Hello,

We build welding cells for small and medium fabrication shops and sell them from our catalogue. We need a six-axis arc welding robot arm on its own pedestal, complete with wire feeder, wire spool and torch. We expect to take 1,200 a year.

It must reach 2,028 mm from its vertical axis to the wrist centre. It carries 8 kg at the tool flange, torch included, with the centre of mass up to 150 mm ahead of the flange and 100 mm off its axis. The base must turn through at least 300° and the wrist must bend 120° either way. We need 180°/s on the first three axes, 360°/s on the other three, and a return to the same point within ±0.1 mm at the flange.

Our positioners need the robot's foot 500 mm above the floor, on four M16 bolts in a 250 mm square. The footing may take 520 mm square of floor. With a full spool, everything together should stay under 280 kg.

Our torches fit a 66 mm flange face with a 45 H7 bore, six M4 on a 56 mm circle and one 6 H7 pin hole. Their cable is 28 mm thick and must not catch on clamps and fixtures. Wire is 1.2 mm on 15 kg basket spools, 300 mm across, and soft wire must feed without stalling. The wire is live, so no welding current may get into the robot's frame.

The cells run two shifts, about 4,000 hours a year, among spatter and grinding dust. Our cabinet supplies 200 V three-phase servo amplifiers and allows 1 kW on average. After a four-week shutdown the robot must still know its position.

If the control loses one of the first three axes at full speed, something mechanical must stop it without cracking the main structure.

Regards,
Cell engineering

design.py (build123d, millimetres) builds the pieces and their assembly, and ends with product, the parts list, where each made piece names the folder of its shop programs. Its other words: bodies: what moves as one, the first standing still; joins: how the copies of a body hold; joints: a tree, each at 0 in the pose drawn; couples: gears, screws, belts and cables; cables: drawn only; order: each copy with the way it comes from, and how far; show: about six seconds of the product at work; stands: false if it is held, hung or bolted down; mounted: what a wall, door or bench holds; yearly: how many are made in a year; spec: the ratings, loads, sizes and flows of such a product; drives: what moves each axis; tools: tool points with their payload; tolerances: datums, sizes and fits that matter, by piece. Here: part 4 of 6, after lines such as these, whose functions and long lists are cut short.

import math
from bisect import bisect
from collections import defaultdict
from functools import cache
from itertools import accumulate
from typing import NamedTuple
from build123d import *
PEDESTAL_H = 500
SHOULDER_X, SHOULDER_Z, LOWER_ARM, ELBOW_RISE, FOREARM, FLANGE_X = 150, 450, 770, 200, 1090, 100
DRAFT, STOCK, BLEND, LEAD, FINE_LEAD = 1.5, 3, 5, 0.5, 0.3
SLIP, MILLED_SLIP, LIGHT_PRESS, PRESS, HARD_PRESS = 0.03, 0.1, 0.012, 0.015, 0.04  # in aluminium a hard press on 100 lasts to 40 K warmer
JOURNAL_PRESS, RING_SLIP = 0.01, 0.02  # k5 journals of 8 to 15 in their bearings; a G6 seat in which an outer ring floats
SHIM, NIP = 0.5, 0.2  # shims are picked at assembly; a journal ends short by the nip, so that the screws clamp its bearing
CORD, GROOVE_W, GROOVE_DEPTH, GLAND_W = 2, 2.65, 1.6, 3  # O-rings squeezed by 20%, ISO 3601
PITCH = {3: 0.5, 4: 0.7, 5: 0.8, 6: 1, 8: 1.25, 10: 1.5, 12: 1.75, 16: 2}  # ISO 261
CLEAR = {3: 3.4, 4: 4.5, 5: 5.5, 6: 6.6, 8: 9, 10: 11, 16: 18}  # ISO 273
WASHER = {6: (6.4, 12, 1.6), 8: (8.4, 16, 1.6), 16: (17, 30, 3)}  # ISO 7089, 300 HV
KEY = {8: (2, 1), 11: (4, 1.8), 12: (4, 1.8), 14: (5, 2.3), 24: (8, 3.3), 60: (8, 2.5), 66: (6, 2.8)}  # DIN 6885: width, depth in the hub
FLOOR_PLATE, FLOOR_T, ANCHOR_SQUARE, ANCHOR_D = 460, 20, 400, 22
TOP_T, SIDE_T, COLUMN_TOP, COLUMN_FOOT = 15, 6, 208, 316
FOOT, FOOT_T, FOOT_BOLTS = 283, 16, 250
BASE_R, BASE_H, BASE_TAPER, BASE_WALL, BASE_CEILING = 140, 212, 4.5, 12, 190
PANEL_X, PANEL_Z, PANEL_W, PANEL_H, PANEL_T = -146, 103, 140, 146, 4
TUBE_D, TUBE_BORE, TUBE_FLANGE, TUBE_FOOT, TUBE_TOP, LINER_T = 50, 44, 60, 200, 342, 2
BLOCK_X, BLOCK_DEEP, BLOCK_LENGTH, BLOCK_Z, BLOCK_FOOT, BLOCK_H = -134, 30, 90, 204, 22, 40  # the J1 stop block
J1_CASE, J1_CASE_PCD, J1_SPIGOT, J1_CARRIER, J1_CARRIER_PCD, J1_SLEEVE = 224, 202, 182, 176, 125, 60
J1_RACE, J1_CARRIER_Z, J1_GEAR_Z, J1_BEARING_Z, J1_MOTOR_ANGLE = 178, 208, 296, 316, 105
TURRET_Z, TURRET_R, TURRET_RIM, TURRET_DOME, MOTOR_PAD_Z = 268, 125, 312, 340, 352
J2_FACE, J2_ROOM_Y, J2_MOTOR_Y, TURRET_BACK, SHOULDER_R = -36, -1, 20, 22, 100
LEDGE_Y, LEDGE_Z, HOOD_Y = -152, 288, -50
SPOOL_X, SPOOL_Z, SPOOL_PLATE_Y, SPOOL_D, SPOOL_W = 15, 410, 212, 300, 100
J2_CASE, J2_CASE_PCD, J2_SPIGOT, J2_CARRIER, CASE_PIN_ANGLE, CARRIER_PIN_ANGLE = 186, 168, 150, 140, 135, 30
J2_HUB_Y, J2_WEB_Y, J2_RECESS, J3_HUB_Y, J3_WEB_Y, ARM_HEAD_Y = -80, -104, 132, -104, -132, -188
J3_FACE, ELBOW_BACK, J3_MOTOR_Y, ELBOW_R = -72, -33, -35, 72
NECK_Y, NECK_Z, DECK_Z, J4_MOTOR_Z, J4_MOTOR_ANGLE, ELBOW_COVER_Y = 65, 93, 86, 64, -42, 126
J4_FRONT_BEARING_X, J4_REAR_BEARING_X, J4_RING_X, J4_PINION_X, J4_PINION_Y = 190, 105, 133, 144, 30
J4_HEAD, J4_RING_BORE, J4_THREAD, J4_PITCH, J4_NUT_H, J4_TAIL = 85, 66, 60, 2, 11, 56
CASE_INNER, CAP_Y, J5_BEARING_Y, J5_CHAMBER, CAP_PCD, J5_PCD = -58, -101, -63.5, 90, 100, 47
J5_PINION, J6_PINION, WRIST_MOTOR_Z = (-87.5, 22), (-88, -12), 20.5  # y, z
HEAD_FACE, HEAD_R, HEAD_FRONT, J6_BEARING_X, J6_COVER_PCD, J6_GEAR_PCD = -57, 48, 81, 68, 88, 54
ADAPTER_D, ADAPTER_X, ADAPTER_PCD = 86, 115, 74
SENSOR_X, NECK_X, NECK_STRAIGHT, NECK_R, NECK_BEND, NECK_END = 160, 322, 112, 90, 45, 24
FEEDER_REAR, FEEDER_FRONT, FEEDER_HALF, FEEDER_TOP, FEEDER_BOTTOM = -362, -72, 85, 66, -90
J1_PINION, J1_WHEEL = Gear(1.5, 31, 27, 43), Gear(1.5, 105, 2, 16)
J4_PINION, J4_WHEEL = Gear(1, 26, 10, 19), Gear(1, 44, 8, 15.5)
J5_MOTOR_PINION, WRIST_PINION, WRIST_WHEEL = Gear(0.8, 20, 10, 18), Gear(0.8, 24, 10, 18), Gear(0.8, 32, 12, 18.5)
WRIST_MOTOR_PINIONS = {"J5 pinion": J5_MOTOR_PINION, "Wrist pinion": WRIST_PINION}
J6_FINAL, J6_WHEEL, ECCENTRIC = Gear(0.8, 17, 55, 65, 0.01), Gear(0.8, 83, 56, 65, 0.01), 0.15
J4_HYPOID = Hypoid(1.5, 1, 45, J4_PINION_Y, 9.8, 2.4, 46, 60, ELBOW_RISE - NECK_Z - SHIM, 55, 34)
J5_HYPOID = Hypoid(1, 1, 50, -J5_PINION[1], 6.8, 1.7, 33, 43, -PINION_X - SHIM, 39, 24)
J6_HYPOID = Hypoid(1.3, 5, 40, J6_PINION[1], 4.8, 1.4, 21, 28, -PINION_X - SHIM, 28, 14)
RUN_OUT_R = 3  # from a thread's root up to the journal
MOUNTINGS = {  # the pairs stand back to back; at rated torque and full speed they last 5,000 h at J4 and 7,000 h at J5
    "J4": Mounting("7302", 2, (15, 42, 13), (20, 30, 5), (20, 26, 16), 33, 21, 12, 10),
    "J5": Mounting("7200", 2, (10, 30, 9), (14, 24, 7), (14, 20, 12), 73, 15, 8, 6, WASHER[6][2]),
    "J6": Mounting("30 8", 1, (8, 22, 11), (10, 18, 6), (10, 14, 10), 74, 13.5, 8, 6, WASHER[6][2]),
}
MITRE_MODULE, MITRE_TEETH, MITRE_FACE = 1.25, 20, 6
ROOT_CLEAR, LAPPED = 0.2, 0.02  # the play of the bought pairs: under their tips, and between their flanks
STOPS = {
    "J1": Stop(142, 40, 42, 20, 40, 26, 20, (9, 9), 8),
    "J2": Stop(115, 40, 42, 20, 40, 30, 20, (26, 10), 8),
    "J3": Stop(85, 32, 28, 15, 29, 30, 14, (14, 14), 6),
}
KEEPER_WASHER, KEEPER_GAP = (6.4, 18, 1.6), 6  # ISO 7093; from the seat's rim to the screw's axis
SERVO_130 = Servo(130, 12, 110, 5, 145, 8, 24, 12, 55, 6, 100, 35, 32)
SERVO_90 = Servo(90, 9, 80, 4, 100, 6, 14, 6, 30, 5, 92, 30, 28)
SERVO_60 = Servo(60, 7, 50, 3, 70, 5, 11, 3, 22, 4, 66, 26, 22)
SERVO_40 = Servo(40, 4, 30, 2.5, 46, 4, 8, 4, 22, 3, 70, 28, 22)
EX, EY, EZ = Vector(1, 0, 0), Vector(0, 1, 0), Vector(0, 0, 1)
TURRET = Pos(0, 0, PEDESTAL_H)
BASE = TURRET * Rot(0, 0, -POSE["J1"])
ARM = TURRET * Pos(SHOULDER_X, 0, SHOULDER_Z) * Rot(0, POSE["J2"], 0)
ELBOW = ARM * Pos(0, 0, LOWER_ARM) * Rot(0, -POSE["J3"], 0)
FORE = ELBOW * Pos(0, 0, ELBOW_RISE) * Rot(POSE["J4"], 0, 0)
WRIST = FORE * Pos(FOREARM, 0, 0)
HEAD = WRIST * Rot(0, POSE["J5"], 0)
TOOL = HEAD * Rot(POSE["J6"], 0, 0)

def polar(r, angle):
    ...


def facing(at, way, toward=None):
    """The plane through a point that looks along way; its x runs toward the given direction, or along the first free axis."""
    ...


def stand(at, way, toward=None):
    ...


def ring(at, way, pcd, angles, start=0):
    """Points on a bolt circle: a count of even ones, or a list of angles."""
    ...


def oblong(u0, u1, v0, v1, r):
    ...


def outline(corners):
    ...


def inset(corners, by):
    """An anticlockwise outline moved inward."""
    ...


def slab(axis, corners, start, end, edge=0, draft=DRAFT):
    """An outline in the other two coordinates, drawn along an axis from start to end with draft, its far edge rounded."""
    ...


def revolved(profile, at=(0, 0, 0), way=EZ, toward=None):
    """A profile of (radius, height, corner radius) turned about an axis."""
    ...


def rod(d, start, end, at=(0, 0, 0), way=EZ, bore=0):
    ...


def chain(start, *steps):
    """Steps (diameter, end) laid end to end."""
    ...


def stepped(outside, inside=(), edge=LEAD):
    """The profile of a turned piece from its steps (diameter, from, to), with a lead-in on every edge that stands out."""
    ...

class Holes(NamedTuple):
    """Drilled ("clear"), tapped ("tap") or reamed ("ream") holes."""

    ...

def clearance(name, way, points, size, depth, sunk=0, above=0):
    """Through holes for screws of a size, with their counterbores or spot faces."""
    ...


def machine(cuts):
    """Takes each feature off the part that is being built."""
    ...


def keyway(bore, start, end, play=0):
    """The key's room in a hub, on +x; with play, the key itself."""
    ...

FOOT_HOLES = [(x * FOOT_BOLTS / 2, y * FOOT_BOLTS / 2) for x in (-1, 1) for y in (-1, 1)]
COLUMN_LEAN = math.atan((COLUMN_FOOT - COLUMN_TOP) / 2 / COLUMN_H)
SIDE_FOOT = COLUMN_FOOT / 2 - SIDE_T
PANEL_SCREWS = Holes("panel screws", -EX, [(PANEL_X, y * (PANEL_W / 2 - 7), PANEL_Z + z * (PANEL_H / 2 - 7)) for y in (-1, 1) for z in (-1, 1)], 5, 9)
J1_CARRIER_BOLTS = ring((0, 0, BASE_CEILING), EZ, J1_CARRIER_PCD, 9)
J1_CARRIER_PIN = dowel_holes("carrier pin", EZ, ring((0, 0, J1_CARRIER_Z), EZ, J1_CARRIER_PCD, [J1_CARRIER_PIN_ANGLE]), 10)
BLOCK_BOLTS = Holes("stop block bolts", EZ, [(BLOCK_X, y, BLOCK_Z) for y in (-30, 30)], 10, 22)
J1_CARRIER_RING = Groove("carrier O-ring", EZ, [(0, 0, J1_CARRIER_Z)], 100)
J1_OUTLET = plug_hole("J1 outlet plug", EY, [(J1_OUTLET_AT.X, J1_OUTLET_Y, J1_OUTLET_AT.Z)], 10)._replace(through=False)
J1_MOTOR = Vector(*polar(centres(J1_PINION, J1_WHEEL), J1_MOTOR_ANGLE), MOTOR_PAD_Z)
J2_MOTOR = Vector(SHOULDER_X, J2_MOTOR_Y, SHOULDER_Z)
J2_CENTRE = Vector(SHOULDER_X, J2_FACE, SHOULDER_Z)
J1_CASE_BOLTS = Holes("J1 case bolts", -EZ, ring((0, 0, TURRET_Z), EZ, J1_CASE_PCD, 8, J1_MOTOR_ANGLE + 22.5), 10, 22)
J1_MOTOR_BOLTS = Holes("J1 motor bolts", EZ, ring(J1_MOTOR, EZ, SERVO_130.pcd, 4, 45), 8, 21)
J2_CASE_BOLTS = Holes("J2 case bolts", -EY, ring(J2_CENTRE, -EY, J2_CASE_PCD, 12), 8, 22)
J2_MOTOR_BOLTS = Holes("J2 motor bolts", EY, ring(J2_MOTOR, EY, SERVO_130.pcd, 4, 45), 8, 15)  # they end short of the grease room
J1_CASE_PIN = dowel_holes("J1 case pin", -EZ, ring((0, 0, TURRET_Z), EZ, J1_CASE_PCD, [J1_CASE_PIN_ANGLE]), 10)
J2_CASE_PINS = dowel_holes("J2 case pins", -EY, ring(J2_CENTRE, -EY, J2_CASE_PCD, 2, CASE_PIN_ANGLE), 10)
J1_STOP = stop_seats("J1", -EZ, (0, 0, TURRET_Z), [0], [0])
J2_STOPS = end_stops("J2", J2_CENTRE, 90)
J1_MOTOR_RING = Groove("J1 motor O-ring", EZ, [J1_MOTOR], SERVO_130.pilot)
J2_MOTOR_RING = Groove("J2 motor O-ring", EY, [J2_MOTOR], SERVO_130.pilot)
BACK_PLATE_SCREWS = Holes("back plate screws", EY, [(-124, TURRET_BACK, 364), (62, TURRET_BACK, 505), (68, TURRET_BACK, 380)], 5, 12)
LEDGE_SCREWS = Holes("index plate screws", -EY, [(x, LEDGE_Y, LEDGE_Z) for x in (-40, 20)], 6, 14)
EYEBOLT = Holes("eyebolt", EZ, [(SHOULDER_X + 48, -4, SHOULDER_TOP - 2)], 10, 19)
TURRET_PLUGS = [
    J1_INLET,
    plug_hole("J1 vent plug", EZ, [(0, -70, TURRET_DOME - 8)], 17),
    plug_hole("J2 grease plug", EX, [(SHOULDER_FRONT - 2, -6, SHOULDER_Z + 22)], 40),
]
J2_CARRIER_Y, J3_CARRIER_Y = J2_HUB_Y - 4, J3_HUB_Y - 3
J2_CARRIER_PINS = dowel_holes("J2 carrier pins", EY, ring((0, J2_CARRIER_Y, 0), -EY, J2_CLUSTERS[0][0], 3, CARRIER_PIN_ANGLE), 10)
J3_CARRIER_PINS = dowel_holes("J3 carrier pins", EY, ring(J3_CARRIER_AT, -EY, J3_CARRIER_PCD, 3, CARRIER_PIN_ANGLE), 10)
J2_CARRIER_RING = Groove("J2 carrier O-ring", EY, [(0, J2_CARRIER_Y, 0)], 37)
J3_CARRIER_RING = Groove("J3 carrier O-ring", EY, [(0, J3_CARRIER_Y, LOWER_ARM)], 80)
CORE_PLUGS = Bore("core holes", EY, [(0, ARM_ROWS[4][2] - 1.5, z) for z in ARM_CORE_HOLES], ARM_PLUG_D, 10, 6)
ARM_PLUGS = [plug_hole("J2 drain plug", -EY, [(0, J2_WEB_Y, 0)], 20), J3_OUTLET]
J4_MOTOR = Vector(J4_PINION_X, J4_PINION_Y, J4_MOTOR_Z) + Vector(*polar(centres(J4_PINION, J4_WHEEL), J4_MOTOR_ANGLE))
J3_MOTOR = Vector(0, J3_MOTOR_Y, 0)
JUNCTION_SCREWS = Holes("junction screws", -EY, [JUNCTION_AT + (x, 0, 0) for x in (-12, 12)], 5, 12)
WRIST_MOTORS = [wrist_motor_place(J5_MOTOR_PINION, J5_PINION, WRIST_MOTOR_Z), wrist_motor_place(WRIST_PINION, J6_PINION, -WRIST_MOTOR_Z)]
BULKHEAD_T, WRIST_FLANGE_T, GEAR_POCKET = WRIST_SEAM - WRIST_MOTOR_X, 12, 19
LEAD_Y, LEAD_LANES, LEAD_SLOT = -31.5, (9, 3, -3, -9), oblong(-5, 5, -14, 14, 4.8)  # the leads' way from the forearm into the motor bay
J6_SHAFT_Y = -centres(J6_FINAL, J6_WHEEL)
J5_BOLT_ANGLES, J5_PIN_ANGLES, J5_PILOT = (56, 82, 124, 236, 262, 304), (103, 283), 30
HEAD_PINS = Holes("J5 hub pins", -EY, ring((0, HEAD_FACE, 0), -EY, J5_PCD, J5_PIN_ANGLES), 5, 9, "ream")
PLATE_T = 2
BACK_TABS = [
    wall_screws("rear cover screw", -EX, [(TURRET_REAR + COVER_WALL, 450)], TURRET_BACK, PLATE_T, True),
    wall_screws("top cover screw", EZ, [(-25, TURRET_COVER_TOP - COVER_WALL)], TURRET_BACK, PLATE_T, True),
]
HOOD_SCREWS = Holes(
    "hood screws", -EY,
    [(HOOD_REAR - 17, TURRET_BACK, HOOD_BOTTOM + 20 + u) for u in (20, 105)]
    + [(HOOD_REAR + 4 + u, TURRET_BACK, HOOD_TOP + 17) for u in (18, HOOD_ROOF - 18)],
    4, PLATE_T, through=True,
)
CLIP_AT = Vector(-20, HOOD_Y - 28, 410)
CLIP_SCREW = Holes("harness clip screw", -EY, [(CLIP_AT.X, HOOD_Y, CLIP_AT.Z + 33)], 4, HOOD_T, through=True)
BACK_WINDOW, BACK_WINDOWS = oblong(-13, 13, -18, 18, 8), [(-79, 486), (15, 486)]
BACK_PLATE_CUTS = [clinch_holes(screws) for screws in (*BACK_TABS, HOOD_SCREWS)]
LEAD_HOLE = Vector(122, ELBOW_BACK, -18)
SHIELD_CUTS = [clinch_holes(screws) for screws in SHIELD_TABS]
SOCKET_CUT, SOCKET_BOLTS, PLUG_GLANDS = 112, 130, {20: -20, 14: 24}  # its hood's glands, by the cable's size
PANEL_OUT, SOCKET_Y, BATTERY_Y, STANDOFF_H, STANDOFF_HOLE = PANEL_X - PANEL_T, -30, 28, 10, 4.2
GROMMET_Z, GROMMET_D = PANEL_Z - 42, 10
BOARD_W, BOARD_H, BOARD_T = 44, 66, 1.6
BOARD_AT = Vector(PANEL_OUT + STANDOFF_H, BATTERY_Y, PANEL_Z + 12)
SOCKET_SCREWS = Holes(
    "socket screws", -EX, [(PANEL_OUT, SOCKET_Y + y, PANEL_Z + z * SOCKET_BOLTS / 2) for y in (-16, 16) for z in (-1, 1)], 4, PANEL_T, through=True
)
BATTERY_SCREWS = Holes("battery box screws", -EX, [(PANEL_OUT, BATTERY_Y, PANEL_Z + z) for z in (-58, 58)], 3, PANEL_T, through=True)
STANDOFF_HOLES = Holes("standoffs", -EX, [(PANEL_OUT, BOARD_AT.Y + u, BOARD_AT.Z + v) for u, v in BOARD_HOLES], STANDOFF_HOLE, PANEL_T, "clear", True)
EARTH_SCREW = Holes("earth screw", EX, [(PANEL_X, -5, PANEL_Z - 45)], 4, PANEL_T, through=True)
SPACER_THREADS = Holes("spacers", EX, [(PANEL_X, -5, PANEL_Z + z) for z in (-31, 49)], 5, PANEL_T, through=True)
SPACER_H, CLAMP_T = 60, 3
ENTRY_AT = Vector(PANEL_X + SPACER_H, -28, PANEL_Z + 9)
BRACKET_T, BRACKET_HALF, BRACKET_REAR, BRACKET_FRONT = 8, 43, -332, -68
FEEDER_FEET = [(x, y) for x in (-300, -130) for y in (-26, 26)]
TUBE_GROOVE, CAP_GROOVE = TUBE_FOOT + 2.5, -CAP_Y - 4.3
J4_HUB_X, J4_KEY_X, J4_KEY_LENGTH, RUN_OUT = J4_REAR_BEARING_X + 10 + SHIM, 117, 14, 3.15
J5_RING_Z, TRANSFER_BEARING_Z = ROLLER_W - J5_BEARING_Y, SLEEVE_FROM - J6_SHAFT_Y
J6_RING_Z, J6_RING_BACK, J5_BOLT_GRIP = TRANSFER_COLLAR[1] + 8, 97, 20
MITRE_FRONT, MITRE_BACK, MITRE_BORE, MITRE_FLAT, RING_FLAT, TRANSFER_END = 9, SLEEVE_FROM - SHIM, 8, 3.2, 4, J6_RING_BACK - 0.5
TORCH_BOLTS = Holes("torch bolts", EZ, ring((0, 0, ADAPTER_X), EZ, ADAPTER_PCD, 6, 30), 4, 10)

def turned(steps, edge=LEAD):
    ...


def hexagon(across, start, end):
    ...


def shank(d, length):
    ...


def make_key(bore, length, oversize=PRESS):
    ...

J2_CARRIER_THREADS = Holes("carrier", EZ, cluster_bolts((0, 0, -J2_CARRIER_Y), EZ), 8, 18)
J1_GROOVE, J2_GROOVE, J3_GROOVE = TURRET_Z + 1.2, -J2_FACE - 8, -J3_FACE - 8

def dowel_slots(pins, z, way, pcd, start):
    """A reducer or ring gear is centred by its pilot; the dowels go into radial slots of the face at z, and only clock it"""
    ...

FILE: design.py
# ---------------------------------------------------------------- Hypoid and mitre sets, bought lapped in pairs


def face_gaps(pair):
    """The ring's gaps, as the pinion's thread sweeps them; the pinion lies along x at z = 0, the ring below it."""
    advance, play = pair.lead / math.tau, LAPPED / 2

    def flank(radius, z, side):
        wide, angles = math.sqrt((pair.tip + 2 * ROOT_CLEAR) ** 2 - z * z), []
        for aside in (wide * k / 50 for k in range(-50, 51)):
            x = math.sqrt(radius**2 - (pair.offset + aside) ** 2)
            middle = math.atan2(pair.offset + aside, x) + (x / advance - math.atan2(aside, -z)) / pair.ratio
            angles.append(side * middle + (pair.half(math.hypot(aside, z)) + play) / abs(advance * pair.ratio))
        return Vector(*polar(radius, side * math.degrees(max(angles))), z)

    levels = []
    for z in (-pair.tip - ROOT_CLEAR, pair.depth - pair.tip + 0.05):
        a, b = ([flank(pair.inner - 0.3 + (pair.outer - pair.inner + 0.6) * k / 6, z, side) for k in range(7)] for side in (-1, 1))
        sides = [Edge.make_spline(points, parameters=list(range(7))) for points in (a, b[::-1])]
        levels.append(Wire([sides[0], Edge.make_line(a[-1], b[-1]), sides[1], Edge.make_line(b[0], a[0])]))
    gap = Solid.make_loft(levels, ruled=True)
    return [Rot(0, 0, 360 * k / pair.teeth) * gap for k in range(pair.teeth)]


def pinion_head(pair):
    pitch, root, crest = math.pi * pair.module, pair.root, pair.tip + 0.1
    section = [(r, pitch / 2 + side * (pitch / 2 - pair.half(r))) for r, side in ((root, -1), (crest, -1), (crest, 1), (root, 1))]
    path = Edge.make_helix(abs(pair.lead), pitch, root, lefthand=pair.lead < 0)
    groove = Solid.sweep(Plane.XZ * outline(section), path, is_frenet=True)
    with BuildPart() as part:
        add(Rot(0, 0, 30) * rod(2 * pair.tip, 0, pair.reach))
        for k in range(math.floor(pair.toe / pitch), math.ceil(pair.heel / pitch) + 2):
            add([Pos(0, 0, pair.reach - k * pitch) * Rot(0, 0, 360 * n / pair.starts) * groove for n in range(pair.starts)], mode=Mode.SUBTRACT)
        add(rod(3 * pair.tip, pair.reach - pair.heel, pair.reach - pair.toe), mode=Mode.INTERSECT)
    return part.part


# Where each ring's pinion lies, in the ring's own frame; the J6 ring faces inward, and goes on after its pinion
J4_MESH, J5_MESH, J6_MESH = Pos(0, 0, J4_PINION_X), Pos(0, 0, -J5_PINION[0]), Pos(0, 0, -J6_PINION[0]) * Rot(180, 0, 0)


def make_j4_ring_gear():
    pair = J4_HYPOID
    top = J4_PINION_X - pair.tip + pair.depth
    outside, inside = chain(J4_HUB_X, (76, 120), (2 * pair.outer, top)), chain(J4_HUB_X, (J4_RING_BORE, J4_RING_X), (2 * pair.inner, top))
    with BuildPart() as part:
        add(turned((outside, inside), FINE_LEAD))
        add([J4_MESH * gap for gap in face_gaps(pair)], mode=Mode.SUBTRACT)
        add(keyway(*inside[0]), mode=Mode.SUBTRACT)
    return part.part


def make_j5_ring_gear():
    pair = J5_HYPOID
    top = -J5_PINION[0] - pair.tip + pair.depth
    web = top - 2
    with BuildPart() as part:
        add(turned((chain(J5_RING_Z, (66, 77.5), (2 * pair.outer, top)), chain(J5_RING_Z, (32, web), (2 * pair.inner, top))), FINE_LEAD))
        add([J5_MESH * gap for gap in face_gaps(pair)], mode=Mode.SUBTRACT)
        machine(clearance("hub", EZ, ring((0, 0, web), EZ, J5_PCD, J5_BOLT_ANGLES), 5, web - J5_RING_Z, web + HEAD_FACE - J5_BOLT_GRIP))
        add(dowel_slots(HEAD_PINS._replace(depth=web - J5_RING_Z), J5_RING_Z, -EZ, J5_PCD, J5_PIN_ANGLES[0]), mode=Mode.SUBTRACT)
    return part.part


def make_j6_ring_gear():
    pair = J6_HYPOID
    top = -J6_PINION[0] + pair.tip - pair.depth
    web, hub = top + 2, J6_RING_Z + SHIM
    with BuildPart() as part:
        add(turned((chain(top, (2 * pair.outer, J6_RING_BACK)), chain(top, (2 * pair.inner, web), (10, J6_RING_BACK))), FINE_LEAD))
        add([J6_MESH * gap for gap in face_gaps(pair)], mode=Mode.SUBTRACT)
        add(turned((chain(hub, (15, hub + 1.5), (20, web + 1)), chain(hub, (10, web + 1))), FINE_LEAD))
        add(slab("z", oblong(RING_FLAT + 0.01, 6, -3.5, 3.5, 0), J6_RING_Z + 6, J6_RING_BACK - 1, draft=0))
    return part.part


def hypoid_thread(mount, wheel):
    return [own_thread(True, mount.nut, PITCH[mount.nut], (0, 0, NIP - wheel.end), (0, 0, -wheel.end - mount.tail))]


def make_hypoid_pinion(pair, mount, wheel):
    """Its bearings start at z = 0; behind them lie the spur gear's keyed seat and the locknut's thread. The needles run on an h5 journal."""
    heel, neck, journal = pair.reach - pair.heel, pair.root - 0.05, mount.needle[0] - 0.005
    shoulder = heel - RUN_OUT_R - 0.1
    steps = chain(
        -wheel.end - mount.tail, (mount.nut, -wheel.end + NIP), (mount.seat - 0.01, NIP), (mount.size[0] + JOURNAL_PRESS, mount.length),
        (journal, heel)
    )
    with BuildPart() as part:
        add(turned((steps, ()), FINE_LEAD))
        add(revolved([(neck, shoulder, RUN_OUT_R), (journal, shoulder), (journal, heel), (neck, heel)]), mode=Mode.SUBTRACT)  # the run-out
        add(pinion_head(pair))
        add(Pos(0, 0, 1 - wheel.end) * make_key(mount.seat, 10, oversize=0), mode=Mode.SUBTRACT)
    return part.part


def make_mitre_gear():
    """The apex of its cone is the origin."""
    r = MITRE_MODULE * MITRE_TEETH / 2
    toe = r - MITRE_FACE / math.sqrt(2)
    flank = [(-1.25, 0.91), (-0.5, 0.9), (0, 0.78), (0.5, 0.6), (1, 0.36)]  # height and half thickness on the back cone, in modules
    points = []
    for k in range(MITRE_TEETH):
        for height, half in [(h, -w) for h, w in flank] + flank[::-1]:
            out = height * MITRE_MODULE / math.sqrt(2)
            points.append(Vector(*polar((r + out) / (r - out), 360 * k / MITRE_TEETH + math.degrees(half * MITRE_MODULE / (r + out))), 1))
    with BuildPart() as part:
        add(Solid.make_loft([Wire.make_polygon([p * z for p in points]) for z in (6, MITRE_BACK + 1)], ruled=True))
        blank = [
            (MITRE_BORE / 2, MITRE_FRONT), (2 * toe - MITRE_FRONT, MITRE_FRONT), (toe + 1.5, toe - 1.5), (r + 1.5, r - 1.5), (r - 3, r + 3),
            (7, MITRE_BACK), (MITRE_BORE / 2, MITRE_BACK),
        ]
        add(revolved(blank), mode=Mode.INTERSECT)
        add(slab("z", oblong(MITRE_FLAT + 0.01, 4.4, -2.6, 2.6, 0), MITRE_FRONT, MITRE_BACK - 1, draft=0))
    return part.part


# ---------------------------------------------------------------- Connectors, battery and harness fittings


def socket_plan(half_width, beyond, r):
    return oblong(-half_width, half_width, -SOCKET_CUT / 2 - beyond, SOCKET_CUT / 2 + beyond, r)


def make_base_socket():
    with BuildPart() as part:
        add(slab("z", socket_plan(21.5, 14, 4), 0, 4, draft=0))
        add(slab("z", socket_plan(21, 3, 5), 4, 28, draft=0))
        add(slab("z", socket_plan(17, -1, 2), 0, -14, draft=0))
        add(slab("z", socket_plan(17, -3, 4), 12, 28, draft=0), mode=Mode.SUBTRACT)
        add([rod(CLEAR[4], 0, 4, (y - SOCKET_Y, z - PANEL_Z, 0)) for _, y, z in SOCKET_SCREWS.points], mode=Mode.SUBTRACT)
    return part.part


def make_base_plug():
    with BuildPart() as part:
        add(slab("z", socket_plan(21.5, 3.5, 9), 28, 88, 5, 2))
        add([Pos(0, -z) * hexagon(d + 12, 88, 104) for d, z in PLUG_GLANDS.items()])
        add(slab("z", socket_plan(17, -3, 4), 13, 28, draft=0))
        for y in (-43, 43):
            add(slab("z", oblong(-24, 24, y - 5, y + 5, 1), 28, 42, draft=0))  # locking levers
    return part.part


CELL_D, CELL_LENGTH, BOX_H = 26, 50, 28.2  # IEC LR14
BOX_PLAN = oblong(-29, 29, -52, 52, 2)
LID_BEADS = [(u, 0, BOX_H - 4) for u, _, _ in BOX_PLAN[:2]]
CELL_PLACES = [(u * (CELL_D / 2 + 0.6), v, 2 + CELL_D / 2) for u in (-1, 1) for v in (-CELL_LENGTH, 0)]


def make_battery_box():
    with BuildPart() as part:
        add(slab("z", BOX_PLAN, 0, BOX_H, draft=0))
        add(slab("z", oblong(-7, 7, -63, 63, 4), 0, 2, draft=0))
        add([rod(1.2, -12, 12, p, EY) for p in LID_BEADS])
        for u, _, _ in CELL_PLACES[::2]:
            add(slab("z", oblong(u - CELL_D / 2 - 0.2, u + CELL_D / 2 + 0.2, -CELL_LENGTH, CELL_LENGTH, 0), 2, BOX_H, draft=0), mode=Mode.SUBTRACT)
        add([rod(CLEAR[3], 0, 2, (0, z - PANEL_Z, 0)) for _, _, z in BATTERY_SCREWS.points], mode=Mode.SUBTRACT)
    return part.part


def make_battery_lid():
    with BuildPart() as part:
        add(slab("z", inset(BOX_PLAN, -1.5), BOX_H - 8, BOX_H + 2, 1, 0))
        add(slab("z", inset(BOX_PLAN, -0.15), BOX_H - 8, BOX_H, draft=0), mode=Mode.SUBTRACT)
        add([rod(1.3, -13, 13, p, EY) for p in LID_BEADS], mode=Mode.SUBTRACT)
    return part.part


def make_cell():
    with BuildPart() as part:
        add(turned((chain(0, (CELL_D, CELL_LENGTH - 1.5), (7, CELL_LENGTH)), ())))
    return part.part


JUNCTION_BACK, JUNCTION_FRONT, JUNCTION_GLAND, GLAND_WAY = -63, -96, Vector(196, -80, 88), Vector(2, -2, -1) / 3
LEAD_GLANDS, LEAD_WAY = [(121 - 3 * k, -80, 108 - 8 * k) for k in range(4)], (-1, 0, 0.4)


def make_junction_box():
    with BuildPart() as part:
        add(slab("y", [(111, -38, 8), (196, -38, 8), (196, 124, 8), (135, 124, 8), (111, 50, 20)], JUNCTION_BACK, JUNCTION_FRONT, 4))
        add(revolved([(0, -15), (15, -15, 14), (15, 32), (0, 32)], JUNCTION_GLAND, GLAND_WAY))  # elbow gland
        add([rod(7.5, -11, 0, p, LEAD_WAY) for p in LEAD_GLANDS])
        add(rod(32, JUNCTION_BACK - ELBOW_BACK, 2, LEAD_HOLE, EY))
        add([rod(12, 0, 14, p, -EY) for p in JUNCTION_SCREWS.points])
        machine(clearance("screws", -EY, JUNCTION_SCREWS.moved(46), 5, 46, 5))
    return part.part


# The harness is held on each side of J1, J2, J3 and J4, so that no twist reaches a plug
HARNESS_D, POWER_D, SIGNAL_D, SADDLE_H = 20, 10, 5, 16
TUBE_LANES = [(-11, 7, POWER_D), (-3.5, 14.5, SIGNAL_D), (11, 7, POWER_D), (3.5, 14.5, SIGNAL_D), (0, -8, HARNESS_D)]
WINDOW_LANES = {POWER_D: -8, SIGNAL_D: 8}


def make_cable_entry():
    with BuildPart() as part:
        add(turned((chain(-3, (TUBE_BORE + 2, 0), (TUBE_BORE + 1, CLAMP_T), (TUBE_BORE + 6, CLAMP_T + 6)), ()), 1))
        add([rod(d, -3, CLAMP_T + 6, (u, v, 0)) for u, v, d in TUBE_LANES], mode=Mode.SUBTRACT)
    return part.part


def make_harness_clip():
    x, y, z = CLIP_AT + EZ * (HARNESS_D / 2 + 1)
    with BuildPart() as part:
        add(rod(HARNESS_D + 6, -6, 6, CLIP_AT, EY, HARNESS_D))
        add(slab("y", oblong(x - 8, x + 8, z, z + 2, 0), HOOD_Y, y - 6, draft=0))
        add(slab("y", oblong(x - 8, x + 8, z, z + 29, 0), HOOD_Y, HOOD_Y - 2, draft=0))
        machine(clearance("screw", -EY, CLIP_SCREW.moved(2), 4, 2))
    return part.part


def make_tie_saddle():
    with BuildPart() as part:
        add(slab("z", oblong(-11, 11, -8, 8, 2), 0, SADDLE_H / 2, draft=0))
        add([rod(HARNESS_D + 2.4, x - 2, x + 2, (0, 0, SADDLE_H), EX) for x in (-7, 7)])
        add(rod(HARNESS_D, -11, 11, (0, 0, SADDLE_H), EX), mode=Mode.SUBTRACT)
        machine(clearance("screw", EZ, [(0, 0, 2)], 4, 2, above=8))
    return part.part


def make_lead_gland():
    with BuildPart() as part:
        add(slab("z", inset(LEAD_SLOT, -0.4), -WRIST_FLANGE_T, 0, draft=0))
        add([rod(SIGNAL_D, -WRIST_FLANGE_T, 0, (0, lane, 0)) for lane in LEAD_LANES], mode=Mode.SUBTRACT)
    return part.part


def make_window_grommet():
    with BuildPart() as part:
        add(slab("z", inset(BACK_WINDOW, -0.2), -PLATE_T, 0, draft=0))
        for start, end in ((0, 1), (-PLATE_T, -PLATE_T - 1)):
            add(slab("z", inset(BACK_WINDOW, -0.8), start, end, draft=0))
        add([rod(d, -PLATE_T - 1, 1, (0, lane, 0)) for d, lane in WINDOW_LANES.items()], mode=Mode.SUBTRACT)
    return part.part


def make_panel_grommet():
    with BuildPart() as part:
        add([rod(d, start, end, bore=GROMMET_D - 3) for d, start, end in chain(-PANEL_T, (GROMMET_D + 0.5, 0), (GROMMET_D + 3, 1))])
    return part.part


BUNDLE_D, HOLDER_H = 48, 36


def make_bundle_holder():
    with BuildPart() as part:
        add(rod(BUNDLE_D + 9, -10, 10, (0, 0, HOLDER_H), EX))
        add(slab("z", oblong(-9, 9, -10, 10, 2), 0, 12, draft=0))
        add(rod(BUNDLE_D + 3, -10, 10, (0, 0, HOLDER_H), EX), mode=Mode.SUBTRACT)
        machine(clearance("screw", EZ, [(0, 0, 4)], 5, 4, above=80))
    return part.part


# ---------------------------------------------------------------- Wire feeder, spool and torch

FEEDER_WINDOW = [(-298, -34, 20), (-175, -34, 20), (-175, 22, 20), (-203, 50, 20), (-270, 50, 20), (-298, 22, 20)]
FEED_ROLLS = [(x, 22 - FEEDER_HALF, z) for x in (-254, -219) for z in (-4, 20)]
FEEDER_THREADS = Holes("feet", -EZ, [(x, y, DECK_Z + BRACKET_T - ELBOW_RISE) for x, y in FEEDER_FEET], 6, 10)
INLET_THREAD = Holes("inlet", -EX, [(FEEDER_REAR, 0, 4)], 12, 13)
FEEDER_SOCKETS = [(-32, -44, 26), (4, -52, 16), (36, -40, 18), (-16, -20, 16), (20, -18, 16)]  # y, z, d: current, gas, control, coolant


def make_feeder_housing():
    h, low, high, rear, front = FEEDER_HALF, FEEDER_BOTTOM, FEEDER_TOP, FEEDER_REAR + 28, FEEDER_FRONT - 28
    section = [(h - 22, low), (h, low + 22), (h, high - 14), (h - 14, high), (14 - h, high), (-h, high - 14), (-h, low + 22), (22 - h, low)]
    section = [(y, z, 16) for y, z in section]
    with BuildPart() as part:
        add(slab("x", section, rear, front, draft=0))
        for end, tip in ((rear, FEEDER_REAR), (front, FEEDER_FRONT)):
            inner = end + math.copysign(18, end - tip)
            add(slab("x", inset(section, -3), inner, end, 2, 0))  # bumper frame
            add(slab("x", section, end, tip, 4, 20))
            for z in (-14, 8):
                add(slab("y", oblong(min(end, inner) - 2, max(end, inner) + 10, z - 7, z + 7, 3), 4 - h, -h - 7, 2, 0))  # door latches
        add(slab("y", oblong(rear + 20, front - 20, -56, -53, 0), -h, 2 - h, draft=0), mode=Mode.SUBTRACT)
        add(slab("y", inset(FEEDER_WINDOW, 14), -h, 22 - h, draft=0), mode=Mode.SUBTRACT)
        add([rod(10, 0, 11, p, EY) for p in FEED_ROLLS], mode=Mode.SUBTRACT)
        add(rod(44, -2, 22, (FEEDER_FRONT, 0, 0), EX))
        add([rod(d, -2, 20, (FEEDER_REAR, y, z), -EX) for y, z, d in FEEDER_SOCKETS])
        add([rod(30, 0, 20, p) for p in FEEDER_THREADS.points])  # insulating feet
        machine([FEEDER_THREADS, INLET_THREAD])
    return part.part


def make_feeder_bezel():
    with BuildPart() as part:
        add(slab("y", FEEDER_WINDOW, -FEEDER_HALF, -FEEDER_HALF - 4, 2, 0))
        add(slab("y", inset(FEEDER_WINDOW, 12), -FEEDER_HALF, -FEEDER_HALF - 4, draft=0), mode=Mode.SUBTRACT)
    return part.part


def make_feeder_window():
    with BuildPart() as part:
        add(slab("y", inset(FEEDER_WINDOW, 12), -FEEDER_HALF, -FEEDER_HALF - 2, draft=0))
    return part.part


def make_feeder_rolls():
    with BuildPart() as part:
        add(slab("y", oblong(-266, -207, -16, 30, 10), 22 - FEEDER_HALF, 19 - FEEDER_HALF, draft=0))
        add([revolved(stepped(chain(-10, (10 + PRESS, 0), (23, 12), (10, 17))), p, -EY) for p in FEED_ROLLS])
    return part.part


def make_feeder_inlet():
    with BuildPart() as part:
        add(turned((chain(-10, (12, 0), (16, 22), (22, 48), (17, 66)), chain(-10, (3, 66))), 1))
        add(hexagon(24, 0, 8))
    return part.part


GUIDE_WAY, GUIDE_LENGTH, GUIDE_OFFSET = Vector(*polar(1, 122)), 92, 12
# The wire is live back to its coil: an insulator carries the coupling, as a plastic hub does the spool
INSULATOR_D, INSULATOR_H, GUIDE_STUD = 30, 40, 8
INSULATOR_THREADS = [Holes("foot", -EZ, [(0, 0, 0)], 6, 10), Holes("head", EZ, [(0, 0, INSULATOR_H)], 6, 10)]
HUB_THREAD = Holes("axle", -EZ, [(0, 0, 0)], 10, 25)
SPOOL_SEAT, SPOOL_HUB_D, SPOOL_NUT_H = 9, 50, 14  # takes the 50.5 bore of ISO 544
SPOOL_HUB_END = SPOOL_SEAT + SPOOL_W + SPOOL_NUT_H


def make_conduit_insulator():
    r = INSULATOR_D / 2
    with BuildPart() as part:
        add(revolved([(0, 0), (r, 0, 1), (r, 8, 2), (r - 3, INSULATOR_H / 2, 20), (r, INSULATOR_H - 8, 2), (r, INSULATOR_H, 1), (0, INSULATOR_H)]))
        machine(INSULATOR_THREADS)
    return part.part


def make_conduit_coupling():
    at, way = (0, 0, GUIDE_OFFSET), (GUIDE_WAY.X, -GUIDE_WAY.Y, 0)
    with BuildPart() as part:
        add(revolved([*shank(6, GUIDE_STUD), (GUIDE_OFFSET, 0), (GUIDE_OFFSET, 2 * GUIDE_OFFSET), (0, 2 * GUIDE_OFFSET)]))
        add(revolved(stepped(chain(0, (14, 40), (20, 72), (16, GUIDE_LENGTH))), at, way))
        add(revolved([(0, -14), (6, -14), (1.5, -4), (1.5, GUIDE_LENGTH), (0, GUIDE_LENGTH)], at, way), mode=Mode.SUBTRACT)
    return part.part


def make_spool_axle():
    with BuildPart() as part:
        add(turned((chain(0, (56, 5), (29.9, SPOOL_HUB_END), (44, SPOOL_HUB_END + 5)), ())))
        machine([HUB_THREAD])
    return part.part


def make_spool_hub():
    with BuildPart() as part:
        add(turned((chain(5, (80, SPOOL_SEAT), (SPOOL_HUB_D, SPOOL_HUB_END)), chain(5, (30, SPOOL_HUB_END)))))
    return part.part


def make_spool_nut():
    with BuildPart() as part:
        add(rod(76, 0, SPOOL_NUT_H, bore=SPOOL_HUB_D))
        add([rod(14, 3, SPOOL_NUT_H, p) for p in ring(ORIGIN, EZ, 82, 8)], mode=Mode.SUBTRACT)
    return part.part


def make_spool_basket():
    with BuildPart() as part:
        add(rod(58, 0, SPOOL_W, bore=SPOOL_HUB_D + 0.5))
        add([rod(3, 2, SPOOL_W - 2, p) for p in ring(ORIGIN, EZ, 189, 8, 20)])
        for z in (2, SPOOL_W - 2):
            add(revolved(oblong(SPOOL_D / 2 - 4, SPOOL_D / 2, z - 2, z + 2, 0)))
            add([rod(3.6, 27, SPOOL_D / 2 - 2, (0, 0, z), polar(1, 45 * k + 20)) for k in range(8)])
    return part.part


def make_wire_coil():
    with BuildPart() as part:
        add(revolved(oblong(96, 136, 3.8, SPOOL_W - 3.8, 4)))
    return part.part


def own_thread(male, d, pitch, start, end):
    return {"male": male, "d": d, "pitch": pitch, "from": list(start), "to": list(end)}


NECK_TURN = Rot(NECK_BEND, 0, 0)
NOZZLE = Pos(0, -NECK_R, NECK_X + NECK_STRAIGHT) * NECK_TURN * Pos(0, NECK_R, NECK_END)
NOZZLE_LENGTH = 80


def on_nozzle(z):
    return (NOZZLE * Pos(0, 0, z)).position


def make_torch_mount():
    with BuildPart() as part:
        add(turned((chain(ADAPTER_X, (ADAPTER_D, SENSOR_X)), chain(ADAPTER_X, (40, SENSOR_X - 14), (60, SENSOR_X))), 1))
        machine(clearance("bolts", EZ, TORCH_BOLTS.moved(SENSOR_X - ADAPTER_X), 4, SENSOR_X - ADAPTER_X, SENSOR_X - ADAPTER_X - 8))
    return part.part


def make_collision_sensor():
    with BuildPart() as part:
        add(turned((chain(SENSOR_X - 11, (60, SENSOR_X), (84, SENSOR_X + 8), (92, SENSOR_X + 54)), ()), 1.5))
    return part.part


def make_sensor_boot():
    start = SENSOR_X + 54
    folds = [
        (42, start), (44, start + 10, 3), (37, start + 20, 2), (41, start + 31, 3), (38, start + 50, 4), (30, start + 54, 2),
        (28, start + 88, 3)
    ]
    with BuildPart() as part:
        add(revolved([(0, start), *folds, (22, start + 92), (20, NECK_X, 2), (0, NECK_X)]))
        add(rod(20, NECK_X - 18, NECK_X), mode=Mode.SUBTRACT)
    return part.part


def make_torch_neck():
    bend = NECK_X + NECK_STRAIGHT
    with BuildPart() as part:
        add(turned((chain(NECK_X - 15, (20, NECK_X), (26, NECK_X + 14), (22, NECK_X + 20), (27, NECK_X + 44), (19, NECK_X + 60)), ())))
        add(rod(19, NECK_X + 50, bend))
        with BuildSketch(Plane.XY.offset(bend)):
            Circle(9.5)
        revolve(axis=Axis((0, -NECK_R, bend), EX), revolution_arc=NECK_BEND)
        add(NOZZLE * rod(19, -NECK_END, 0))
        add(NOZZLE * rod(16, 0, 14))
        add(NOZZLE * rod(11, 14, 50))
        add(NOZZLE * rod(6, 40, 50), mode=Mode.SUBTRACT)
    return part.part


def make_gas_nozzle():
    with BuildPart() as part:
        add(revolved([(8, 0), (12.5, 0, 1), (12.5, 52, 20), (10, NOZZLE_LENGTH), (8, NOZZLE_LENGTH), (10, 52), (10, 14), (8, 14)]))
    return part.part

def make_contact_tip():
    with BuildPart() as part:
        add(revolved([(0.7, 42), (3, 42), (3, 50), (4, 50), (4, 72), (2.5, 78), (0.7, 78)]))
    return part.part


# ---------------------------------------------------------------- Where each copy stands, and the order of assembly

PLACES, WHERE, JOINS = defaultdict(list), {}, []
BODIES = defaultdict(list, base=[])
ORIGIN = (0, 0, 0)


def point(frame, p=ORIGIN):
    return (frame * Pos(Vector(p))).position


def heading(frame, way):
    return point(frame, way) - point(frame)


def fit(piece, body, *places):
    """Adds copies of a piece to a body, and gives their names."""
    names = []
    for place in places:
        PLACES[piece].append(place)
        names.append(f"{piece}-{len(PLACES[piece])}")
        WHERE[names[-1]] = place
    BODIES[body] += names
    return names


def put(names, way=EZ, travel=60, frame=None):
    """A step of the order; way is in the frame, or else in the first copy's own."""
    return {"put": names, "from": heading(frame or WHERE[names[0]], way), "travel": travel}


def bring(names, frame, *moves):
    return {"put": names, "path": [heading(frame, move) for move in moves]}


def group(name, steps, frame, *moves):
    """Built aside, then brought in."""
    return [{"group": name, "steps": steps}, bring(["@" + name], frame, *moves)]


def pressed(names, into):
    JOINS.extend([name, into, "press"] for name in names)
    return names


def seats(frame, holes, grip=0):
    return [frame * stand(p, holes.way) for p in holes.moved(grip)]


def screws(piece, body, frame, holes, grip, travel=90):
    return put(fit(piece, body, *seats(frame, holes, grip)), travel=travel)


def washered(piece, d, body, places, travel=90):
    """The steps for screws with hard washers under their heads."""
    washers = fit(f"Washer M{d}", body, *places)
    return [put(washers, travel=travel), put(fit(piece, body, *(place * Pos(0, 0, WASHER[d][2]) for place in places)), travel=travel)]


def dowels(piece, body, frame, holes, into):
    return put(pressed(fit(piece, body, *seats(frame, holes, -holes.depth)), into))


def round_and_diamond(size, body, frame, holes, into):
    """Two locating pins that lie far apart; the diamond one takes up the scatter of their distance"""
    near, far = holes.moved(-holes.depth)
    pins = fit("Dowel " + size, body, frame * stand(near, holes.way)) + fit("Diamond pin " + size, body, frame * stand(far, holes.way, near - far))
    return put(pressed(pins, into))


def bearing(name, place, inner_body, shaft, outer_body, housing):
    return pressed(fit(name + " inner", inner_body, place), shaft) + pressed(fit(name + " outer", outer_body, place), housing)


def seal(name, body, place, housing):
    """A lip seal, pressed in with its lip first."""
    return put(pressed(fit(name, body, place), housing), -EZ)


def meshed(wheel, wheel_teeth, at, way, teeth, mitre=False):
    """The place of a gear whose teeth fall between those of the wheel."""
    axis = heading(wheel, EZ)
    across = at - point(wheel)
    toward = way if mitre else across - axis * across.dot(axis)
    late = math.degrees(math.atan2(toward.dot(heading(wheel, EY)), toward.dot(heading(wheel, EX))))
    sense = 1 if mitre else round(axis.dot(way))
    return stand(at, way, axis if mitre else -toward) * Rot(0, 0, (180 + sense * late * wheel_teeth) / teeth)


def across(pair, mesh, way):
    """The place of a hypoid pinion that goes in along way, with its thread in the gaps of its ring."""
    lying = facing(point(mesh), heading(mesh, EZ), -way)
    ring_x = lying.to_local_coords(point(mesh, EX))
    return lying.location * stand((pair.reach, pair.offset, 0), -EX, -EZ) * Rot(0, 0, -pair.ratio * math.degrees(math.atan2(ring_x.Y, ring_x.X)))


def servo(size, body, place, rotor_body, rotor):
    """The copies of one servo: stator, rotor, brake, encoder."""
    name = f"Servo {size.square}"
    motor = fit(name + " stator", body, place) + fit(name + " rotor", rotor_body, rotor)
    return motor + fit(name + " brake", body, place) + fit(name + " encoder", body, place)


def motor_pinion(piece, size, body, rotor, screw):
    washer = END_WASHERS[size.end_screw][2]
    return [
        put(fit(piece, body, rotor * Pos(0, 0, size.shoulder))),
        put(fit(f"End washer M{size.end_screw}", body, rotor * Pos(0, 0, size.tip))),
        put(fit(screw, body, rotor * Pos(0, 0, size.tip + washer))),
    ]


def stop_pins(joint, body, frame, cuts, centre):
    """The pins go in, and come out, with the joint assembled: from the side, then into their seats."""
    stop, (bores, keepers), steps = STOPS[joint], cuts, []
    for p, keeper in zip(bores.points, keepers.points):
        place, beside = frame * stand(p, bores.way), frame * stand(keeper, bores.way)
        aside = ((p - centre).normalized() + (keeper - p).normalized()).normalized() * 60
        pin = fit(f"Stop pin {stop.shank}", body, place)
        buffer = pressed(fit(joint + " stop buffer", body, place * Pos(0, 0, stop.out - stop.buffer_length)), *pin)
        steps += [
            *group(pin[0].lower(), [{"put": pin}, put(buffer)], frame, bores.way * (stop.depth + 0.5), aside + bores.way * 10),
            bring(fit("Keeper washer", body, beside), frame, bores.way * 26, aside),
            bring(fit("Screw M6x12", body, beside * Pos(0, 0, KEEPER_WASHER[2])), frame, bores.way * 20, aside),
        ]
    return steps


def o_ring(seat, body, place, groove, way):
    return put(fit(f"O-ring {seat}", body, place * Pos(0, 0, groove + GROOVE_W / 2)), way)


def face_ring(body, frame, groove, travel=40):
    place = frame * stand(groove.points[0], groove.way) * Pos(0, 0, CORD / 2 - GROOVE_DEPTH)
    return put(fit(f"Face O-ring {groove.d}", body, place), travel=travel)


def shim(d, body, axis, z, way, travel=60):
    return put(fit(f"Shim {d}", body, axis * Pos(0, 0, z)), way, travel)


def with_nuts(piece, body, frame, cuts):
    """A sheet with clinch nuts pressed into its far side."""
    sheet = fit(piece, body, frame)
    nuts = [fit(f"Clinch nut M{cut.d}", body, *(frame * stand(p, -cut.way) for p in cut.moved(-cut.depth))) for cut in cuts]
    return [{"put": sheet}, *(put(pressed(names, *sheet), travel=20) for names in nuts)]


END_WASHERS = {6: (6.4, 32, 3), 4: (4.3, 15, 1.5), 3: (3.2, 11, 1)}

# The axes of all shafts, each along its own z
J1_WHEEL_AT = TURRET * stand(ORIGIN, EZ, J1_MOTOR)
J1_ROTOR = meshed(J1_WHEEL_AT, J1_WHEEL.teeth, point(TURRET, J1_MOTOR), -EZ, J1_PINION.teeth)
J2_AXIS, J2_OUTPUT = TURRET * stand((SHOULDER_X, 0, SHOULDER_Z), -EY), ARM * stand(ORIGIN, -EY)
J2_ROTOR = TURRET * stand(J2_MOTOR, -EY, -EX)
J3_AXIS, J3_OUTPUT = ELBOW * stand(ORIGIN, -EY), ARM * stand((0, 0, LOWER_ARM), -EY)
J3_ROTOR = ELBOW * stand(J3_MOTOR, -EY)
J4_AXIS, J4_OUTPUT = ELBOW * stand((0, 0, ELBOW_RISE), EX), FORE * stand(ORIGIN, EX)
J4_PINION_AT = across(J4_HYPOID, J4_OUTPUT * J4_MESH, heading(ELBOW, EZ))
J4_WHEEL_AT = J4_PINION_AT * Rot(180, 0, 0)
J4_ROTOR = meshed(J4_WHEEL_AT, J4_WHEEL.teeth, point(ELBOW, J4_MOTOR), heading(ELBOW, EZ), J4_PINION.teeth)
J5_AXIS, J5_OUTPUT = WRIST * stand(ORIGIN, -EY), HEAD * stand(ORIGIN, -EY)
J6_AXIS, J6_OUTPUT = HEAD * stand(ORIGIN, EX), TOOL * stand(ORIGIN, EX)
J6_SHAFT_AT = meshed(J6_OUTPUT, J6_WHEEL.teeth, point(HEAD, (0, J6_SHAFT_Y, 0)), heading(HEAD, EX), J6_FINAL.teeth)
MITRE_AT = meshed(J6_SHAFT_AT, MITRE_TEETH, point(J6_SHAFT_AT), heading(HEAD, -EY), MITRE_TEETH, mitre=True)
TRANSFER_AT = MITRE_AT * Pos(0, 0, J6_SHAFT_Y)
WRIST_PINIONS_AT = [across(J5_HYPOID, J5_OUTPUT * J5_MESH, heading(WRIST, EX)), across(J6_HYPOID, TRANSFER_AT * J6_MESH, heading(WRIST, EX))]
WRIST_WHEELS_AT = [place * Rot(180, 0, 0) for place in WRIST_PINIONS_AT]
WRIST_ROTORS = [
    meshed(wheel, WRIST_WHEEL.teeth, point(WRIST, p), heading(WRIST, EX), gear.teeth)
    for wheel, p, gear in zip(WRIST_WHEELS_AT, WRIST_MOTORS, WRIST_MOTOR_PINIONS.values())
]
SPOOL_AT = TURRET * stand((SPOOL_X, SPOOL_PLATE_Y + BRACKET_T, SPOOL_Z), EY)
FEEDER = ELBOW * Pos(0, 0, ELBOW_RISE)

MOTORS = {
    "J1": servo(SERVO_130, "turret", TURRET * stand(J1_MOTOR, -EZ, -EX), "J1 rotor", J1_ROTOR),
    "J2": servo(SERVO_130, "turret", J2_ROTOR, "J2 rotor", J2_ROTOR),
    "J3": servo(SERVO_90, "elbow", J3_ROTOR, "J3 rotor", J3_ROTOR),
    "J4": servo(SERVO_60, "elbow", ELBOW * stand(J4_MOTOR, EZ, -EX), "J4 rotor", J4_ROTOR),
    "J5": servo(SERVO_40, "forearm", WRIST * stand(WRIST_MOTORS[0], EX, -EY), "J5 rotor", WRIST_ROTORS[0]),
    "J6": servo(SERVO_40, "forearm", WRIST * stand(WRIST_MOTORS[1], EX, -EY), "J6 rotor", WRIST_ROTORS[1]),
}


def harness_loop():
    """The bundle's frames from its grip behind the socket, once round the base, to the foot of the tube. It is untwisted at J1 = 0,
    and has 910 to the turret's clip in which to take the turn: 190 degrees a metre"""
    stations = [
        (ENTRY_AT, EX), ((-16, -41, 115), (0.95, -0.3, -0.05)), ((53, -51, 80), (0.75, 0.2, -0.65)), ((97, -3, 39), (0.25, 0.9, -0.35)),
        ((78, 70, 25), (-0.7, 0.7, -0.05)), ((5, 90, 33), (-0.95, -0.25, 0.3)), ((-42, 43, 70), (-0.1, -0.75, 0.65)),
        ((-20, 0, 130), (0.5, -0.15, 0.85)), ((0, 0, BASE_CEILING - 4), EZ),
    ]
    planes = [Plane.XY]
    for at, way in stations[::-1]:
        planes.insert(0, facing(at, way, planes[0].x_dir))
    return [BASE * plane.location for plane in planes[:-1]]


def pedestal_steps():
    lean = math.degrees(COLUMN_LEAN)
    sides = [BASE * Rot(0, 0, 90 * k) * Pos(0, -SIDE_FOOT - 0.1, FLOOR_T - PEDESTAL_H) * Rot(90 - lean, 0, 0) for k in range(4)]
    floor, sides, top = fit("Floor plate", "base", BASE), fit("Pedestal side", "base", *sides), fit("Pedestal top", "base", BASE)
    JOINS.extend([side, other, "weld"] for k, side in enumerate(sides) for other in (*floor, *top, sides[k - 1]))  # MAG fillets
    return [{"put": floor}, *(put([side], polar(1, 90 * k - 90), 200, BASE) for k, side in enumerate(sides)), put(top)]


def panel_steps():
    socket, battery = (BASE * stand((PANEL_OUT, y, PANEL_Z), -EX) for y in (SOCKET_Y, BATTERY_Y))
    standoffs = STANDOFF_HOLES._replace(way=EX)
    JOINS.append(["Battery lid-1", "Battery box-1", "snap"])
    return [
        {"put": fit("Connector panel", "base", BASE)},
        put(pressed(fit("Standoff", "base", *seats(BASE, standoffs)), "Connector panel-1"), -EZ),
        put(fit("Battery board", "base", BASE * stand(BOARD_AT, EX))),
        screws("Button screw M3x6", "base", BASE, standoffs, STANDOFF_H + BOARD_T),
        put(fit("Earth lug", "base", *seats(BASE, EARTH_SCREW))),
        screws("Button screw M4x8", "base", BASE, EARTH_SCREW, 4),
        put(pressed(fit("Panel grommet", "base", BASE * stand((PANEL_X, BATTERY_Y, GROMMET_Z), EX)), "Connector panel-1")),
        put(fit("Base socket", "base", socket)),
        screws("Screw M4x8", "base", BASE, SOCKET_SCREWS, 4),
        put(fit("Battery box", "base", battery)),
        screws("Button screw M3x6", "base", BASE, BATTERY_SCREWS, 2),
        *(put(fit("Cell", "base", battery * stand(p, EY)), EZ, 60, battery) for p in CELL_PLACES),
        put(fit("Battery lid", "base", battery)),
        screws("Hex spacer", "base", BASE, SPACER_THREADS, 0),
        put(fit("Clamp plate", "base", BASE), EX),
        screws("Screw M5x12", "base", BASE, SPACER_THREADS, SPACER_H + CLAMP_T),
        put(pressed(fit("Cable entry", "base", harness_loop()[0]), "Clamp plate-1")),
    ]


def j1_steps():
    """Gear and bearing are pressed onto the reducer's input while it stands on the anvil; the outer ring then slides into the turret."""
    sleeve, seat = fit("J1 reducer input", "J1 centre gear", J1_WHEEL_AT), TURRET * Pos(0, 0, J1_BEARING_Z)
    centre_gear = [
        {"put": sleeve},
        put(pressed(fit("J1 centre gear", "J1 centre gear", J1_WHEEL_AT * Pos(0, 0, J1_GEAR_Z)), *sleeve)),
        put(pressed(fit("Bearing 6812 inner", "J1 centre gear", seat), *sleeve) + fit("Bearing 6812 outer", "turret", seat)),
    ]
    reducer = [
        {"put": fit("J1 reducer case", "turret", TURRET) + fit("J1 reducer carrier", "base", BASE)},
        o_ring(J1_SPIGOT, "turret", TURRET, J1_GROOVE, EZ),
    ]
    turret = [
        {"put": fit("Turret", "turret", TURRET)},
        put(pressed(fit("Seal 50x62", "turret", TURRET * stand((0, 0, J1_BEARING_Z + 19), -EZ)), "Turret-1"), travel=90),
        *(dowels("Dowel 10x24", "turret", TURRET, pins, "Turret-1") for pins in (J1_CASE_PIN, J2_CASE_PINS)),
        *group("J1 centre gear", centre_gear, TURRET, -EZ * 120),
        *group("J1 reducer", reducer, TURRET, -EZ * 120),
        screws("Screw M10x45", "turret", TURRET, J1_CASE_BOLTS, 26),
        *(screws("Screw plug", "turret", TURRET, plug, 0) for plug in TURRET_PLUGS),
        screws("Eyebolt", "turret", TURRET, EYEBOLT, 0),
    ]
    tube = [
        {"put": fit("Cable tube", "base", BASE)},
        o_ring(TUBE_FLANGE, "base", BASE, TUBE_GROOVE, -EZ),
        put(pressed(fit("Cable tube liner", "base", BASE), "Cable tube-1"), travel=180),
    ]
    base = [
        {"put": fit("Base", "base", BASE)},
        screws("Screw plug", "base", BASE, J1_OUTLET, 0),
        put(fit("J1 stop block", "base", BASE)),
        screws("Screw M10x30", "base", BASE, BLOCK_BOLTS, BLOCK_FOOT - 10),
        dowels("Dowel 10x24", "base", BASE, J1_CARRIER_PIN, "Base-1"),
        face_ring("base", BASE, J1_CARRIER_RING),
        *group("cable tube", tube, BASE, EZ * 60),
        *group("turret", turret, BASE, EZ * 180),
        put(fit("Screw M10x35", "base", *(BASE * stand(p, -EZ) for p in J1_CARRIER_BOLTS)), travel=240),
        *group("panel", panel_steps(), BASE, -EX * 110),
        screws("Screw M5x12", "base", BASE, PANEL_SCREWS, PANEL_T),
    ]
    foot = [("Washer M16", FOOT_T, EZ, 20), ("Screw M16x55", FOOT_T + 3, EZ, 60), ("Nut M16", -TOP_T, -EZ, 25)]
    motor = [{"put": MOTORS["J1"]}, *motor_pinion("J1 pinion", SERVO_130, "J1 rotor", J1_ROTOR, "Screw M6x16")]
    grommets = fit("Window grommet", "turret", *(TURRET * stand((x, TURRET_BACK, z), -EY) for x, z in BACK_WINDOWS))
    plate = [*with_nuts("Back plate", "turret", TURRET, [*BACK_TABS, HOOD_SCREWS]), put(pressed(grommets, "Back plate-1"))]
    return [
        *group("base", base, BASE, EZ * 60),
        *(
            bring(fit(piece, "base", BASE * stand((x, y, z), way)), BASE, way * lift, (x, y, 0))
            for piece, z, way, lift in foot for x, y in FOOT_HOLES
        ),
        put(pressed(fit("Base plug", "base", WHERE["Base socket-1"]), "Base socket-1")),  # latched by its two levers
        *stop_pins("J1", "turret", TURRET, J1_STOP, EZ * TURRET_Z),
        put(fit("Index plate", "turret", TURRET), -EY),
        screws("Screw M6x12", "turret", TURRET, LEDGE_SCREWS, PLATE_T),
        face_ring("turret", TURRET, J1_MOTOR_RING, 260),
        *group("J1 motor", motor, TURRET, EZ * 280),
        screws("Screw M8x30", "turret", TURRET, J1_MOTOR_BOLTS, SERVO_130.flange, 220),
        *group("back plate", plate, TURRET, EZ * 260),
        screws("Screw M5x12", "turret", TURRET, BACK_PLATE_SCREWS, PLATE_T, 200),
    ]


def input_gear_steps(joint, size, rotor, length, screw):
    body = joint + " rotor"
    return [{"put": MOTORS[joint]}, put(fit(joint + " input gear", body, rotor)), put(fit(screw, body, rotor * Pos(0, 0, size.tip + length)))]


J2_INPUT, J3_INPUT = (22, 34), (16, 30)  # toothed end: diameter, length


def j2_steps():
    reducer = [
        {"put": fit("J2 reducer case", "turret", J2_AXIS) + fit("J2 reducer carrier", "lower arm", J2_OUTPUT)},
        o_ring(J2_SPIGOT, "turret", J2_AXIS, J2_GROOVE, -EZ),
    ]
    arm = [
        {"put": fit("Lower arm", "lower arm", ARM)},
        *(dowels("Dowel 10x24", "lower arm", ARM, pins, "Lower arm-1") for pins in (J2_CARRIER_PINS, J3_CARRIER_PINS)),
        *(face_ring("lower arm", ARM, groove) for groove in (J2_CARRIER_RING, J3_CARRIER_RING)),
        *(screws("Screw plug", "lower arm", ARM, plug, 0) for plug in ARM_PLUGS),
        put(pressed(fit("Core hole plug", "lower arm", *(ARM * stand(p, EY) for p in CORE_PLUGS.points)), "Lower arm-1")),
    ]
    return [
        *group("J2 reducer", reducer, TURRET, -EY * 160),
        screws("Screw M8x50", "turret", TURRET, J2_CASE_BOLTS, 31),
        face_ring("turret", TURRET, J2_MOTOR_RING, 200),
        *group("J2 motor", input_gear_steps("J2", SERVO_130, J2_ROTOR, J2_INPUT[1], "Screw M6x45"), TURRET, EY * 260),
        screws("Screw M8x25", "turret", TURRET, J2_MOTOR_BOLTS, SERVO_130.flange, 220),
        *group("lower arm", arm, ARM, -EY * 120),
        *washered("Screw M8x35", 8, "lower arm", seats(J2_OUTPUT, J2_CARRIER_THREADS, J2_CARRIER_Y - J2_WEB_Y), 130),
        *stop_pins("J2", "turret", TURRET, J2_STOPS, J2_CENTRE),
    ]


def pinion_steps(joint, place, wheel, seat, housing_body, housing, lead=0):
    """Needle bearing, seal, shim, and the pinion with its bearings; with a lead, it is screwed into its ring's teeth."""
    mount, body, shaft = MOUNTINGS[joint], joint + " pinion shaft", joint + " hypoid pinion"
    (_, d, width), (journal, seal_d, _) = mount.size, mount.seal
    pinion = [
        {"put": fit(shaft, body, place)},
        *(
            put(bearing("Bearing " + mount.bearing, place * Pos(0, 0, k * width), body, shaft + "-1", housing_body, housing), -EZ)
            for k in reversed(range(mount.count))
        ),
        put(pressed(fit(f"Key {KEY[mount.seat][0]}x10", body, place * Pos(0, 0, 1 - wheel.end)), shaft + "-1"), EX),
    ]
    needle = fit(f"Needle bearing HK{journal}{mount.needle[2]}", housing_body, seat * Pos(0, 0, mount.needle_at))
    aside, way_in = group(body, pinion, seat, -EZ * 22, -EZ * 130)
    if lead:
        way_in.update(lead=lead, at=point(place))
    return [
        put(pressed(needle, housing), -EZ, 130),
        seal(f"Seal {journal}x{seal_d}", housing_body, seat * Pos(0, 0, mount.length + 2 * SHIM + 1), housing),
        shim(d, housing_body, seat, mount.length + SHIM, -EZ),
        aside,
        way_in,
        shim(d, housing_body, seat, 0, -EZ),
    ]


def wheel_steps(joint, piece, wheel, place):
    mount, body, face = MOUNTINGS[joint], joint + " pinion shaft", place * Pos(0, 0, wheel.end)
    steps = [put(fit(piece, body, place))]
    if mount.washer:
        steps.append(put(fit(f"Washer M{mount.nut}", body, face)))
    return [*steps, put(fit(f"Locknut M{mount.nut}", body, face * Pos(0, 0, mount.washer)))]
